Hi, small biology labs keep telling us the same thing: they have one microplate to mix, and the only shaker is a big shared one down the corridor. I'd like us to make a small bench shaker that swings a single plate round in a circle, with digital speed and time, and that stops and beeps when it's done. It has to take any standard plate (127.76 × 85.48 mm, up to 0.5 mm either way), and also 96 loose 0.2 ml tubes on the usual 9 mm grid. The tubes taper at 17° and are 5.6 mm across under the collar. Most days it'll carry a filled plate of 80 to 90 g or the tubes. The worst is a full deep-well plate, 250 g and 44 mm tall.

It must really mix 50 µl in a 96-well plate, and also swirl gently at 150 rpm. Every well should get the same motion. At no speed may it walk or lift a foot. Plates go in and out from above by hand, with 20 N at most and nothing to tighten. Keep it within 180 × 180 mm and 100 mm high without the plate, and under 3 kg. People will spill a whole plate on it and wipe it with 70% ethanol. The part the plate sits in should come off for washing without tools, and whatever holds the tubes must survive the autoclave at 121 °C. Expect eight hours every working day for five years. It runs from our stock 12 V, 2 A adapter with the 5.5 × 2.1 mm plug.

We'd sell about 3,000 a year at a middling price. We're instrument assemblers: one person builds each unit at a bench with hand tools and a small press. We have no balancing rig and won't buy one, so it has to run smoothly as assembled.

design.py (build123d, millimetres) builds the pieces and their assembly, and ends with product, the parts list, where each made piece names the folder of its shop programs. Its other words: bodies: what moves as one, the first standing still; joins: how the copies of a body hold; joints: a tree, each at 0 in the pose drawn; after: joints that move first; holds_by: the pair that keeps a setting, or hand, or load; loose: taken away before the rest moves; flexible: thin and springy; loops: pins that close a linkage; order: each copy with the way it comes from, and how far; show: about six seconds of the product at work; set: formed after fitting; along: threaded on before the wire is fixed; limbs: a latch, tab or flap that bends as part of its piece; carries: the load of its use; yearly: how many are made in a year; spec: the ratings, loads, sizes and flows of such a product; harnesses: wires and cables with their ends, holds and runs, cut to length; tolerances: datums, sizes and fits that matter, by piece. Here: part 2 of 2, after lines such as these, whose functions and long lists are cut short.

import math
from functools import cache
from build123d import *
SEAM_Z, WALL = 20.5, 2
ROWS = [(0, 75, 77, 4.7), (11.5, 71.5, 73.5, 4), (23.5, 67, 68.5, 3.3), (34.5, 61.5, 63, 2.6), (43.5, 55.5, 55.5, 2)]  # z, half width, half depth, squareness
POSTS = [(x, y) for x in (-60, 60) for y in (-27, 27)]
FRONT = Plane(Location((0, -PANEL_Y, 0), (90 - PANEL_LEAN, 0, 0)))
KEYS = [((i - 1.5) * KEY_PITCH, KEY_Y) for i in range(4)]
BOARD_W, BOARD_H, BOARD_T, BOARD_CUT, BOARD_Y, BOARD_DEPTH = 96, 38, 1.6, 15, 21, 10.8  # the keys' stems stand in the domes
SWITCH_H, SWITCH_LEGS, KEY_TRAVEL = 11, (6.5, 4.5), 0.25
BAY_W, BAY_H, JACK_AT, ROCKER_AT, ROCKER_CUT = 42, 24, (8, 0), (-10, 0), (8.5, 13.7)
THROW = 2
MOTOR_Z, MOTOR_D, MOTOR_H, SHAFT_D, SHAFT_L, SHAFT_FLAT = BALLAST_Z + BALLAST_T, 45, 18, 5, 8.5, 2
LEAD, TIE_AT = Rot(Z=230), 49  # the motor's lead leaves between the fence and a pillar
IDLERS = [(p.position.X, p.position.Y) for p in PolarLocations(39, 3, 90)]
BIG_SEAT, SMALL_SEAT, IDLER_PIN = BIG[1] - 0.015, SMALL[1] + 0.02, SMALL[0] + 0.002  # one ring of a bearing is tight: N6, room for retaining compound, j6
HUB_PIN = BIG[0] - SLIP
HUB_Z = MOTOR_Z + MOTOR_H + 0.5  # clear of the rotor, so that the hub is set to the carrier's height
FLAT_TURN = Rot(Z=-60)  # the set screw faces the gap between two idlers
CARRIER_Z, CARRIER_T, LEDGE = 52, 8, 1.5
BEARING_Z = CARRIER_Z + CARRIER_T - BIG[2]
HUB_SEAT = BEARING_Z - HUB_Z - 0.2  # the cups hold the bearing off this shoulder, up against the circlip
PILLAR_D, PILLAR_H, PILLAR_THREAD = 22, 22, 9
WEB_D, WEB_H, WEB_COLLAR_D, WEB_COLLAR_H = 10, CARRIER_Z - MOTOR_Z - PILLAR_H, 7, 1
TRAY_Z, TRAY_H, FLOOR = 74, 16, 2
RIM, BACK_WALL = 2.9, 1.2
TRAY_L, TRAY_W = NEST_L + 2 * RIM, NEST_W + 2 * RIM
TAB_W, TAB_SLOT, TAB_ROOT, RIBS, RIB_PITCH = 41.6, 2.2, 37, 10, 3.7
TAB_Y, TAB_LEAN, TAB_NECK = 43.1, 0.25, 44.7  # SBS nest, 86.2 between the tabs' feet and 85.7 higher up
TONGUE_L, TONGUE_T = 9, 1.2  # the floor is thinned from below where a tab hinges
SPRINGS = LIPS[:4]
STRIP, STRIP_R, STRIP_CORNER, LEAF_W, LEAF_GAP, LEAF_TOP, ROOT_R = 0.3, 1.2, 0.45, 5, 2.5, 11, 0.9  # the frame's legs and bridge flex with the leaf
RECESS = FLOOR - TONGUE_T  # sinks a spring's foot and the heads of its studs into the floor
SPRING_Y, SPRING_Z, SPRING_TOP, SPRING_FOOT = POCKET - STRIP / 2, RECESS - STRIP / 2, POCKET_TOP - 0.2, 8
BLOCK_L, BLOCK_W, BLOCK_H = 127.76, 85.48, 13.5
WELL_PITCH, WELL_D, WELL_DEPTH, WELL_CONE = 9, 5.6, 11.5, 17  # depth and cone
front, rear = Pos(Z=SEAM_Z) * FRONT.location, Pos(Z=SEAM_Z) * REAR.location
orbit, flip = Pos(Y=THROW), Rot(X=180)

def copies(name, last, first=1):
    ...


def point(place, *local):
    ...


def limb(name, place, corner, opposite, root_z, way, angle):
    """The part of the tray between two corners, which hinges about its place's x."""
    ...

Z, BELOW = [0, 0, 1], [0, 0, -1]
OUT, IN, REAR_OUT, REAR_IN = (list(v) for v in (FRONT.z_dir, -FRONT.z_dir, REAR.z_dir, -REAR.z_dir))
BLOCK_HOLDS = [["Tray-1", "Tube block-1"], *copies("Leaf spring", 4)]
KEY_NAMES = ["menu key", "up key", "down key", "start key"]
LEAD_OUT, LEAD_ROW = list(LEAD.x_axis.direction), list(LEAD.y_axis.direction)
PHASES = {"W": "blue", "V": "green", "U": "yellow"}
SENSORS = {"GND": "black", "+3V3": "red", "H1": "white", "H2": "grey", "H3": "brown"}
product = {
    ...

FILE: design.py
    "joins": [
        *[[f"Idler bearing outer-{i}", f"Pillar-{i}", "glue"] for i in (1, 2, 3)],  # medium retaining compound
        *[[f"Idler bearing inner-{i + end}", f"Idler crank-{i}", "press"] for i in (1, 2, 3) for end in (0, 3)],
        *[[f"Idler cup-{i}", mate, "press"] for i in (1, 2, 3) for mate in ("Carrier-1", f"Idler bearing outer-{i + 3}")],
        ["Hub bearing outer-1", "Carrier-1", "press"],
        *[[grommet, "Platform-1", "snap"] for grommet in copies("Grommet", 4)],
        *[["Tray-1", spring, "stake"] for spring in copies("Leaf spring", 4)],
        *[[part, "Board-1", "solder"] for part in ["Display-1", *copies("Key switch", 4)]],
        ["Overlay-1", "Housing-1", "glue"],
        ["Pane-1", "Overlay-1", "glue"],
        ["Display digits-1", "Display-1", "glue"],
        ["Power switch-1", "Housing-1", "snap"],
    ],
    "joints": [
        {"name": "motor", "type": "hinge", "on": "frame", "moves": "crank", "at": [0, 0, HUB_Z], "axis": Z},
        {"name": "orbit", "type": "hinge", "on": "crank", "moves": "platform", "at": [0, THROW, BEARING_Z], "axis": Z},
        *[{"name": f"idler {i}", "type": "hinge", "on": "frame", "moves": f"idler {i}", "at": [x, y, MOTOR_Z + PILLAR_H], "axis": Z} for i, (x, y) in enumerate(IDLERS, 1)],
        {"name": "tray", "type": "slide", "on": "platform", "moves": "tray", "at": [0, THROW, TRAY_Z], "axis": Z, "range": [0, 15],
         "loose": True, "holds_by": ["Grommet-1", "Tray-1"]},
        {"name": "block", "type": "slide", "on": "tray", "moves": "block", "at": [0, THROW, TRAY_Z + FLOOR], "axis": Z, "range": [0, 30],
         "loose": True, "holds_by": ["Tray-1", "Tube block-1"]},
        *[{"name": key, "type": "slide", "on": "frame", "moves": key, "at": point(front, *at), "axis": IN, "range": [0, KEY_TRAVEL]} for key, at in zip(KEY_NAMES, KEYS)],
        {"name": "power", "type": "hinge", "on": "frame", "moves": "rocker", "at": point(rear, *ROCKER_AT, 0.75), "axis": [-1, 0, 0], "range": [0, 22]},
    ],
    "loops": [{"between": [f"idler {i}", "platform"], "at": [x, y + THROW, CARRIER_Z], "axis": Z} for i, (x, y) in enumerate(IDLERS, 1)],
    "limbs": [  # they bend over their length
        *[limb(f"{side} tab", Rot(Z=turn) * Pos(0, TAB_Y - TONGUE_L / 2), (-TAB_W / 2 - 0.5, 0, -1), (TAB_W / 2 + 0.5, 9, TRAY_H + 1), RECESS, -1, 5)
          for side, turn in (("front", 180), ("rear", 0))],
        *[{"name": f"leaf {i}", "of": f"Leaf spring-{i}", "range": [0, 14], "axis": list(place.x_axis.direction),  # until it is flush with the wall
           "box": [[-(LEAF_W + LEAF_GAP) / 2, -RIM, FLOOR], [(LEAF_W + LEAF_GAP) / 2, RIM, LEAF_TOP - STRIP_CORNER]],
           "at": point(orbit * place, 0, SPRING_Y, TRAY_Z + LEAF_TOP - STRIP_CORNER)} for i, place in enumerate(SPRINGS, 1)],
    ],
    "tolerances": {
        "Pillar": {"features": [{"at": [SMALL_SEAT / 2, 0, PILLAR_H - 2], "size": "JS7"}]},
        "Carrier": {"features": [{"at": [BIG_SEAT / 2, 0, CARRIER_T - 2], "size": "JS6"}]},
        "Idler crank": {"features": [{"at": [IDLER_PIN / 2, end * THROW / 2, end * (WEB_H / 2 + 2)], "size": "js6", "position": 0.04} for end in (-1, 1)]},
        "Eccentric hub": {"features": [{"at": [HUB_PIN / 2, THROW, HUB_SEAT + 2], "size": "h6", "position": 0.04}]},
    },
    "carries": [{"on": ["Tray-1"], "newtons": 15}],
    "harnesses": [
        {"name": "Motor lead", "after": "Circlip-1",
         "ends": {"motor": {"on": "Motor stator-1", "by": "lead", "at": point(LEAD, MOTOR_D / 2, 0, MOTOR_Z + 2), "out": LEAD_OUT, "row": LEAD_ROW, "pitch": 1.4},
                  "board": {"board": "Board-1", "ref": "J2"}},
         "holds": {"tie": {"tie": "Ballast plate-1", "at": point(LEAD, TIE_AT, 0, MOTOR_Z + 2), "along": LEAD_OUT}},
         "runs": [["motor", 27, "tie"], {"via": ["tie", 95, [-37, -46, 31], [-25, -46, 38], [0, -38, 33], "board"], "cover": "sleeve"}],
         "wires": [*[[net, f"motor.{pin}", f"board.{pin}", f"AWG24 {colour}", 1.2] for pin, (net, colour) in enumerate(PHASES.items(), 1)],
                   *[[net, f"motor.{pin}", f"board.{pin}", f"AWG28 {colour}", 0.02] for pin, (net, colour) in enumerate(SENSORS.items(), 4)]]},
        {"name": "Inlet", "after": "Power switch-1",
         "ends": {"jack": {"on": "Jack-1", "by": "solder", "at": point(rear, *JACK_AT, -13), "out": REAR_IN, "row": Z, "pitch": 4},
                  "switch": {"on": "Power switch-1", "by": "solder", "at": point(rear * Pos(ROCKER_AT), 0, 2.5, -16.5), "out": [1, 0, 0], "row": Z, "pitch": 5},
                  "board": {"board": "Board-1", "ref": "J1"}},
         "holds": {"fork": {"at": [43, 62, 31], "along": [1, 0.2, -0.2]}, "corner tape": {"by": "tape", "on": "Housing-1", "at": [59, 59, 28], "along": [1, -1, 0]},
                   **{name: {"by": "tape", "on": "Housing-1", "at": [68.6, y, 28], "along": [0, -1, 0]} for name, (_, y) in zip(("front tape", "rear tape"), POSTS)}},
         "runs": [["jack", 43, [20, 54, 29], "fork"], ["switch", 19, "fork"],
                  ["fork", 18, "corner tape", 35, "rear tape", 56, "front tape", 50, [62, -42, 28], [50, -38, 29], "board"]],
         "wires": [["INLET", "jack.1", "switch.1", "AWG22 red", 1.6], ["+12V", "switch.2", "board.1", "AWG22 red", 1.6], ["GND", "jack.2", "board.2", "AWG22 black", 1.6]]},
    ],
    "order": [
        {"put": ["Ballast plate-1"]},
        {"put": ["Motor stator-1", "Motor rotor-1"], "from": Z, "travel": 30},
        {"put": copies("Motor screw, thread lock", 3), "from": BELOW, "travel": 15},
        {"put": ["Eccentric hub-1"], "from": Z, "travel": 20},
        {"put": ["Counterweight-1"], "from": Z, "travel": 30},
        {"put": copies("Weight screw, thread lock", 2), "from": Z, "travel": 25},
        {"put": copies("Pillar", 3), "from": Z, "travel": 30},
        {"put": copies("Pillar screw, thread lock", 3), "from": BELOW, "travel": 25},
        *[{"group": f"idler {i}", "steps": [
            {"put": [f"Idler crank-{i}"]},
            *[{"put": [f"Idler bearing outer-{k}", f"Idler bearing inner-{k}"], "from": way, "travel": 15} for k, way in ((i, BELOW), (i + 3, Z))]]} for i in (1, 2, 3)],
        *[{"put": [f"@idler {i}"], "from": Z, "travel": 20} for i in (1, 2, 3)],
        {"group": "carrier", "steps": [
            {"put": ["Carrier-1"]},
            {"put": ["Hub bearing outer-1", "Hub bearing inner-1"], "from": Z, "travel": 15},
            {"put": copies("Idler cup", 3), "from": BELOW, "travel": 15}]},
        {"put": ["@carrier"], "from": Z, "travel": 25},
        {"put": ["Circlip-1"], "from": Z, "travel": 10},
        {"put": ["Set screw, thread lock-1"], "from": point(FLAT_TURN, 0, 1), "travel": 20},  # tightened with 1.5 kg on the hub, which preloads the cups
        *[{"put": [f"Side ballast-{i}"], "from": [side, 0, 0], "travel": 60} for i, side in ((1, 1), (2, -1))],
        {"put": copies("Ballast screw, thread lock", 4), "from": Z, "travel": 45},
        {"put": copies("Standoff, thread lock", 3), "from": Z, "travel": 15},
        {"put": ["Base-1"], "from": BELOW, "travel": 45},
        {"put": copies("Foot", 4), "from": BELOW, "travel": 15},
        {"put": copies("Foot sleeve", 4), "from": BELOW, "travel": 20},
        {"put": copies("Foot washer", 4), "from": BELOW, "travel": 15},
        {"put": copies("Foot screw, thread lock", 4), "from": BELOW, "travel": 30},
        {"group": "cover", "steps": [
            {"put": ["Housing-1"]},
            {"group": "board", "steps": [
                {"put": ["Board-1"]},
                {"put": ["Display-1", "Display digits-1"], "from": OUT, "travel": 15},
                {"put": copies("Key switch", 4) + copies("Key button", 4), "from": OUT, "travel": 15}]},
            {"put": ["@board"], "path": [list(FRONT.z_dir * -15), [0, 0, -50]]},
            {"put": copies("Board screw", 4), "from": IN, "travel": 20},
            {"put": ["Pane-1"], "from": OUT, "travel": 15},
            {"put": ["Overlay-1"], "from": OUT, "travel": 15},
            {"put": ["Jack-1"], "from": REAR_OUT, "travel": 25},
            {"put": ["Jack nut-1"], "from": REAR_IN, "travel": 20},
            {"put": ["Power switch-1", "Power rocker-1"], "from": REAR_OUT, "travel": 25}]},
        {"put": ["@cover"], "from": Z, "travel": 60},
        {"put": copies("Case screw", 4), "from": BELOW, "travel": 45},
        {"group": "platform", "steps": [
            {"put": ["Platform-1"]},
            {"put": copies("Grommet", 4), "from": Z, "travel": 10}]},
        {"put": ["@platform"], "from": Z, "travel": 15},
        {"put": copies("Platform screw, thread lock", 3), "from": Z, "travel": 15},
        {"group": "tray", "steps": [
            {"put": ["Tray-1"]},
            {"put": copies("Leaf spring", 4), "from": BELOW, "travel": 20}]},
        {"put": ["@tray"], "from": Z, "travel": 15},
        {"put": ["Tube block-1"], "from": Z, "travel": 30},
    ],
    "show": [
        {"move": {"block": 30}, "seconds": 0.8},
        {"move": {"block": 0}, "seconds": 0.8},
        {"move": {"power": 22}, "light": True, "seconds": 0.4},
        {"move": {"start key": KEY_TRAVEL}, "seconds": 0.2},
        {"move": {"start key": 0}, "seconds": 0.2},
        {"move": {"motor": 2880}, "seconds": 4, "steady": True},
    ],
    "spec": {
        "size": [150, 156, 90], "grams": 2500, "volts": 12, "watts": 20, "rpm": 1000, "range_c": [5, 40], "meets": ["water", "ethanol"],
        "mates": [["Tray-1", "SBS nest"], ["Tube block-1", "SBS plate"], ["Tube block-1", "wells 96"], ["Tube block-1", "tube 0.2 hole"]],
        "acts": [
            {"act": "plug in the adapter", "mate": "DC plug 5.5 x 2.1", "at": point(rear, *JACK_AT, 2), "hold": "Housing-1", "by": ["Jack-1"],
             "curve": [[0, 0], [3, 8], [9, 6], [9.5, 15]], "source": "usual"},
            {"act": "switch on", "joint": "power", "from": 0, "to": 22, "grip": "Power rocker-1", "at": point(rear * Pos(ROCKER_AT), 0, -4.5, 3.5),
             "hold": "Housing-1", "by": ["Power switch-1"], "curve": [[0, 0], [9, 3], [13, -1], [22, 3]], "source": "usual"},
            {"act": "plate in nest", "joint": "block", "from": 30, "to": 0, "grip": "Tube block-1", "at": [0, THROW, TRAY_Z + FLOOR + BLOCK_H], "hold": "Housing-1",
             "by": BLOCK_HOLDS, "curve": [[30, -0.8], [6, -0.8], [2, 14], [0, 12]], "source": "worked"},
            {"act": "tube from hole", "mate": "tube 0.2", "at": [WELL_PITCH / 2, THROW + WELL_PITCH / 2, TRAY_Z + FLOOR + BLOCK_H], "hold": "Tube block-1",
             "by": ["Tube block-1"], "curve": [[0, 1.5], [1, 0.3], [11, 0]], "source": "worked"},  # once wedged in with 2.5 N
            *[{"act": f"key press, {key}", "joint": key, "from": 0, "to": KEY_TRAVEL, "grip": f"Key button-{i}", "at": point(front, *at, SWITCH_H - BOARD_DEPTH),
               "hold": "Housing-1", "by": [f"Key switch-{i}", "film dome"], "curve": [[0, 0.8], [0.15, 3.5], [0.22, 3.2], [KEY_TRAVEL, 4.2]], "source": "worked"}
              for i, (key, at) in enumerate(zip(KEY_NAMES, KEYS), 1)],
            {"act": "lift the block out of the nest", "joint": "block", "from": 0, "to": 30, "grip": "Tube block-1", "at": [BLOCK_L / 2 - 1, THROW, TRAY_Z + FLOOR],
             "hold": "Tray-1", "by": BLOCK_HOLDS, "curve": [[0, 13], [3, 5], [6, 0.8], [30, 0.8]], "source": "worked"},
            {"act": "microplate in nest", "mate": "SBS plate", "at": [0, THROW, TRAY_Z + FLOOR], "hold": "Housing-1", "by": ["Tray-1", *copies("Leaf spring", 4)],
             "curve": [[0, 0], [9.5, 0], [12, 13], [14, 8]], "source": "worked"},
            {"act": "pull the tray off to wash it", "joint": "tray", "from": 0, "to": 15, "grip": "Tray-1", "at": [0, THROW - TRAY_W / 2, TRAY_Z + 5],
             "hold": "Housing-1", "by": [[grommet, "Tray-1"] for grommet in copies("Grommet", 4)], "curve": [[0, 40], [1, 35], [3, 10], [5, 1.2], [15, 1.2]], "source": "worked"},
            {"act": "lift", "mate": "bench", "grip": "Housing-1", "at": [ROWS[0][1], 0, SEAM_Z], "by": ["weight"], "curve": [[0, 0], [1, 24.5], [50, 24.5]], "source": "worked"},
        ],
    },
}
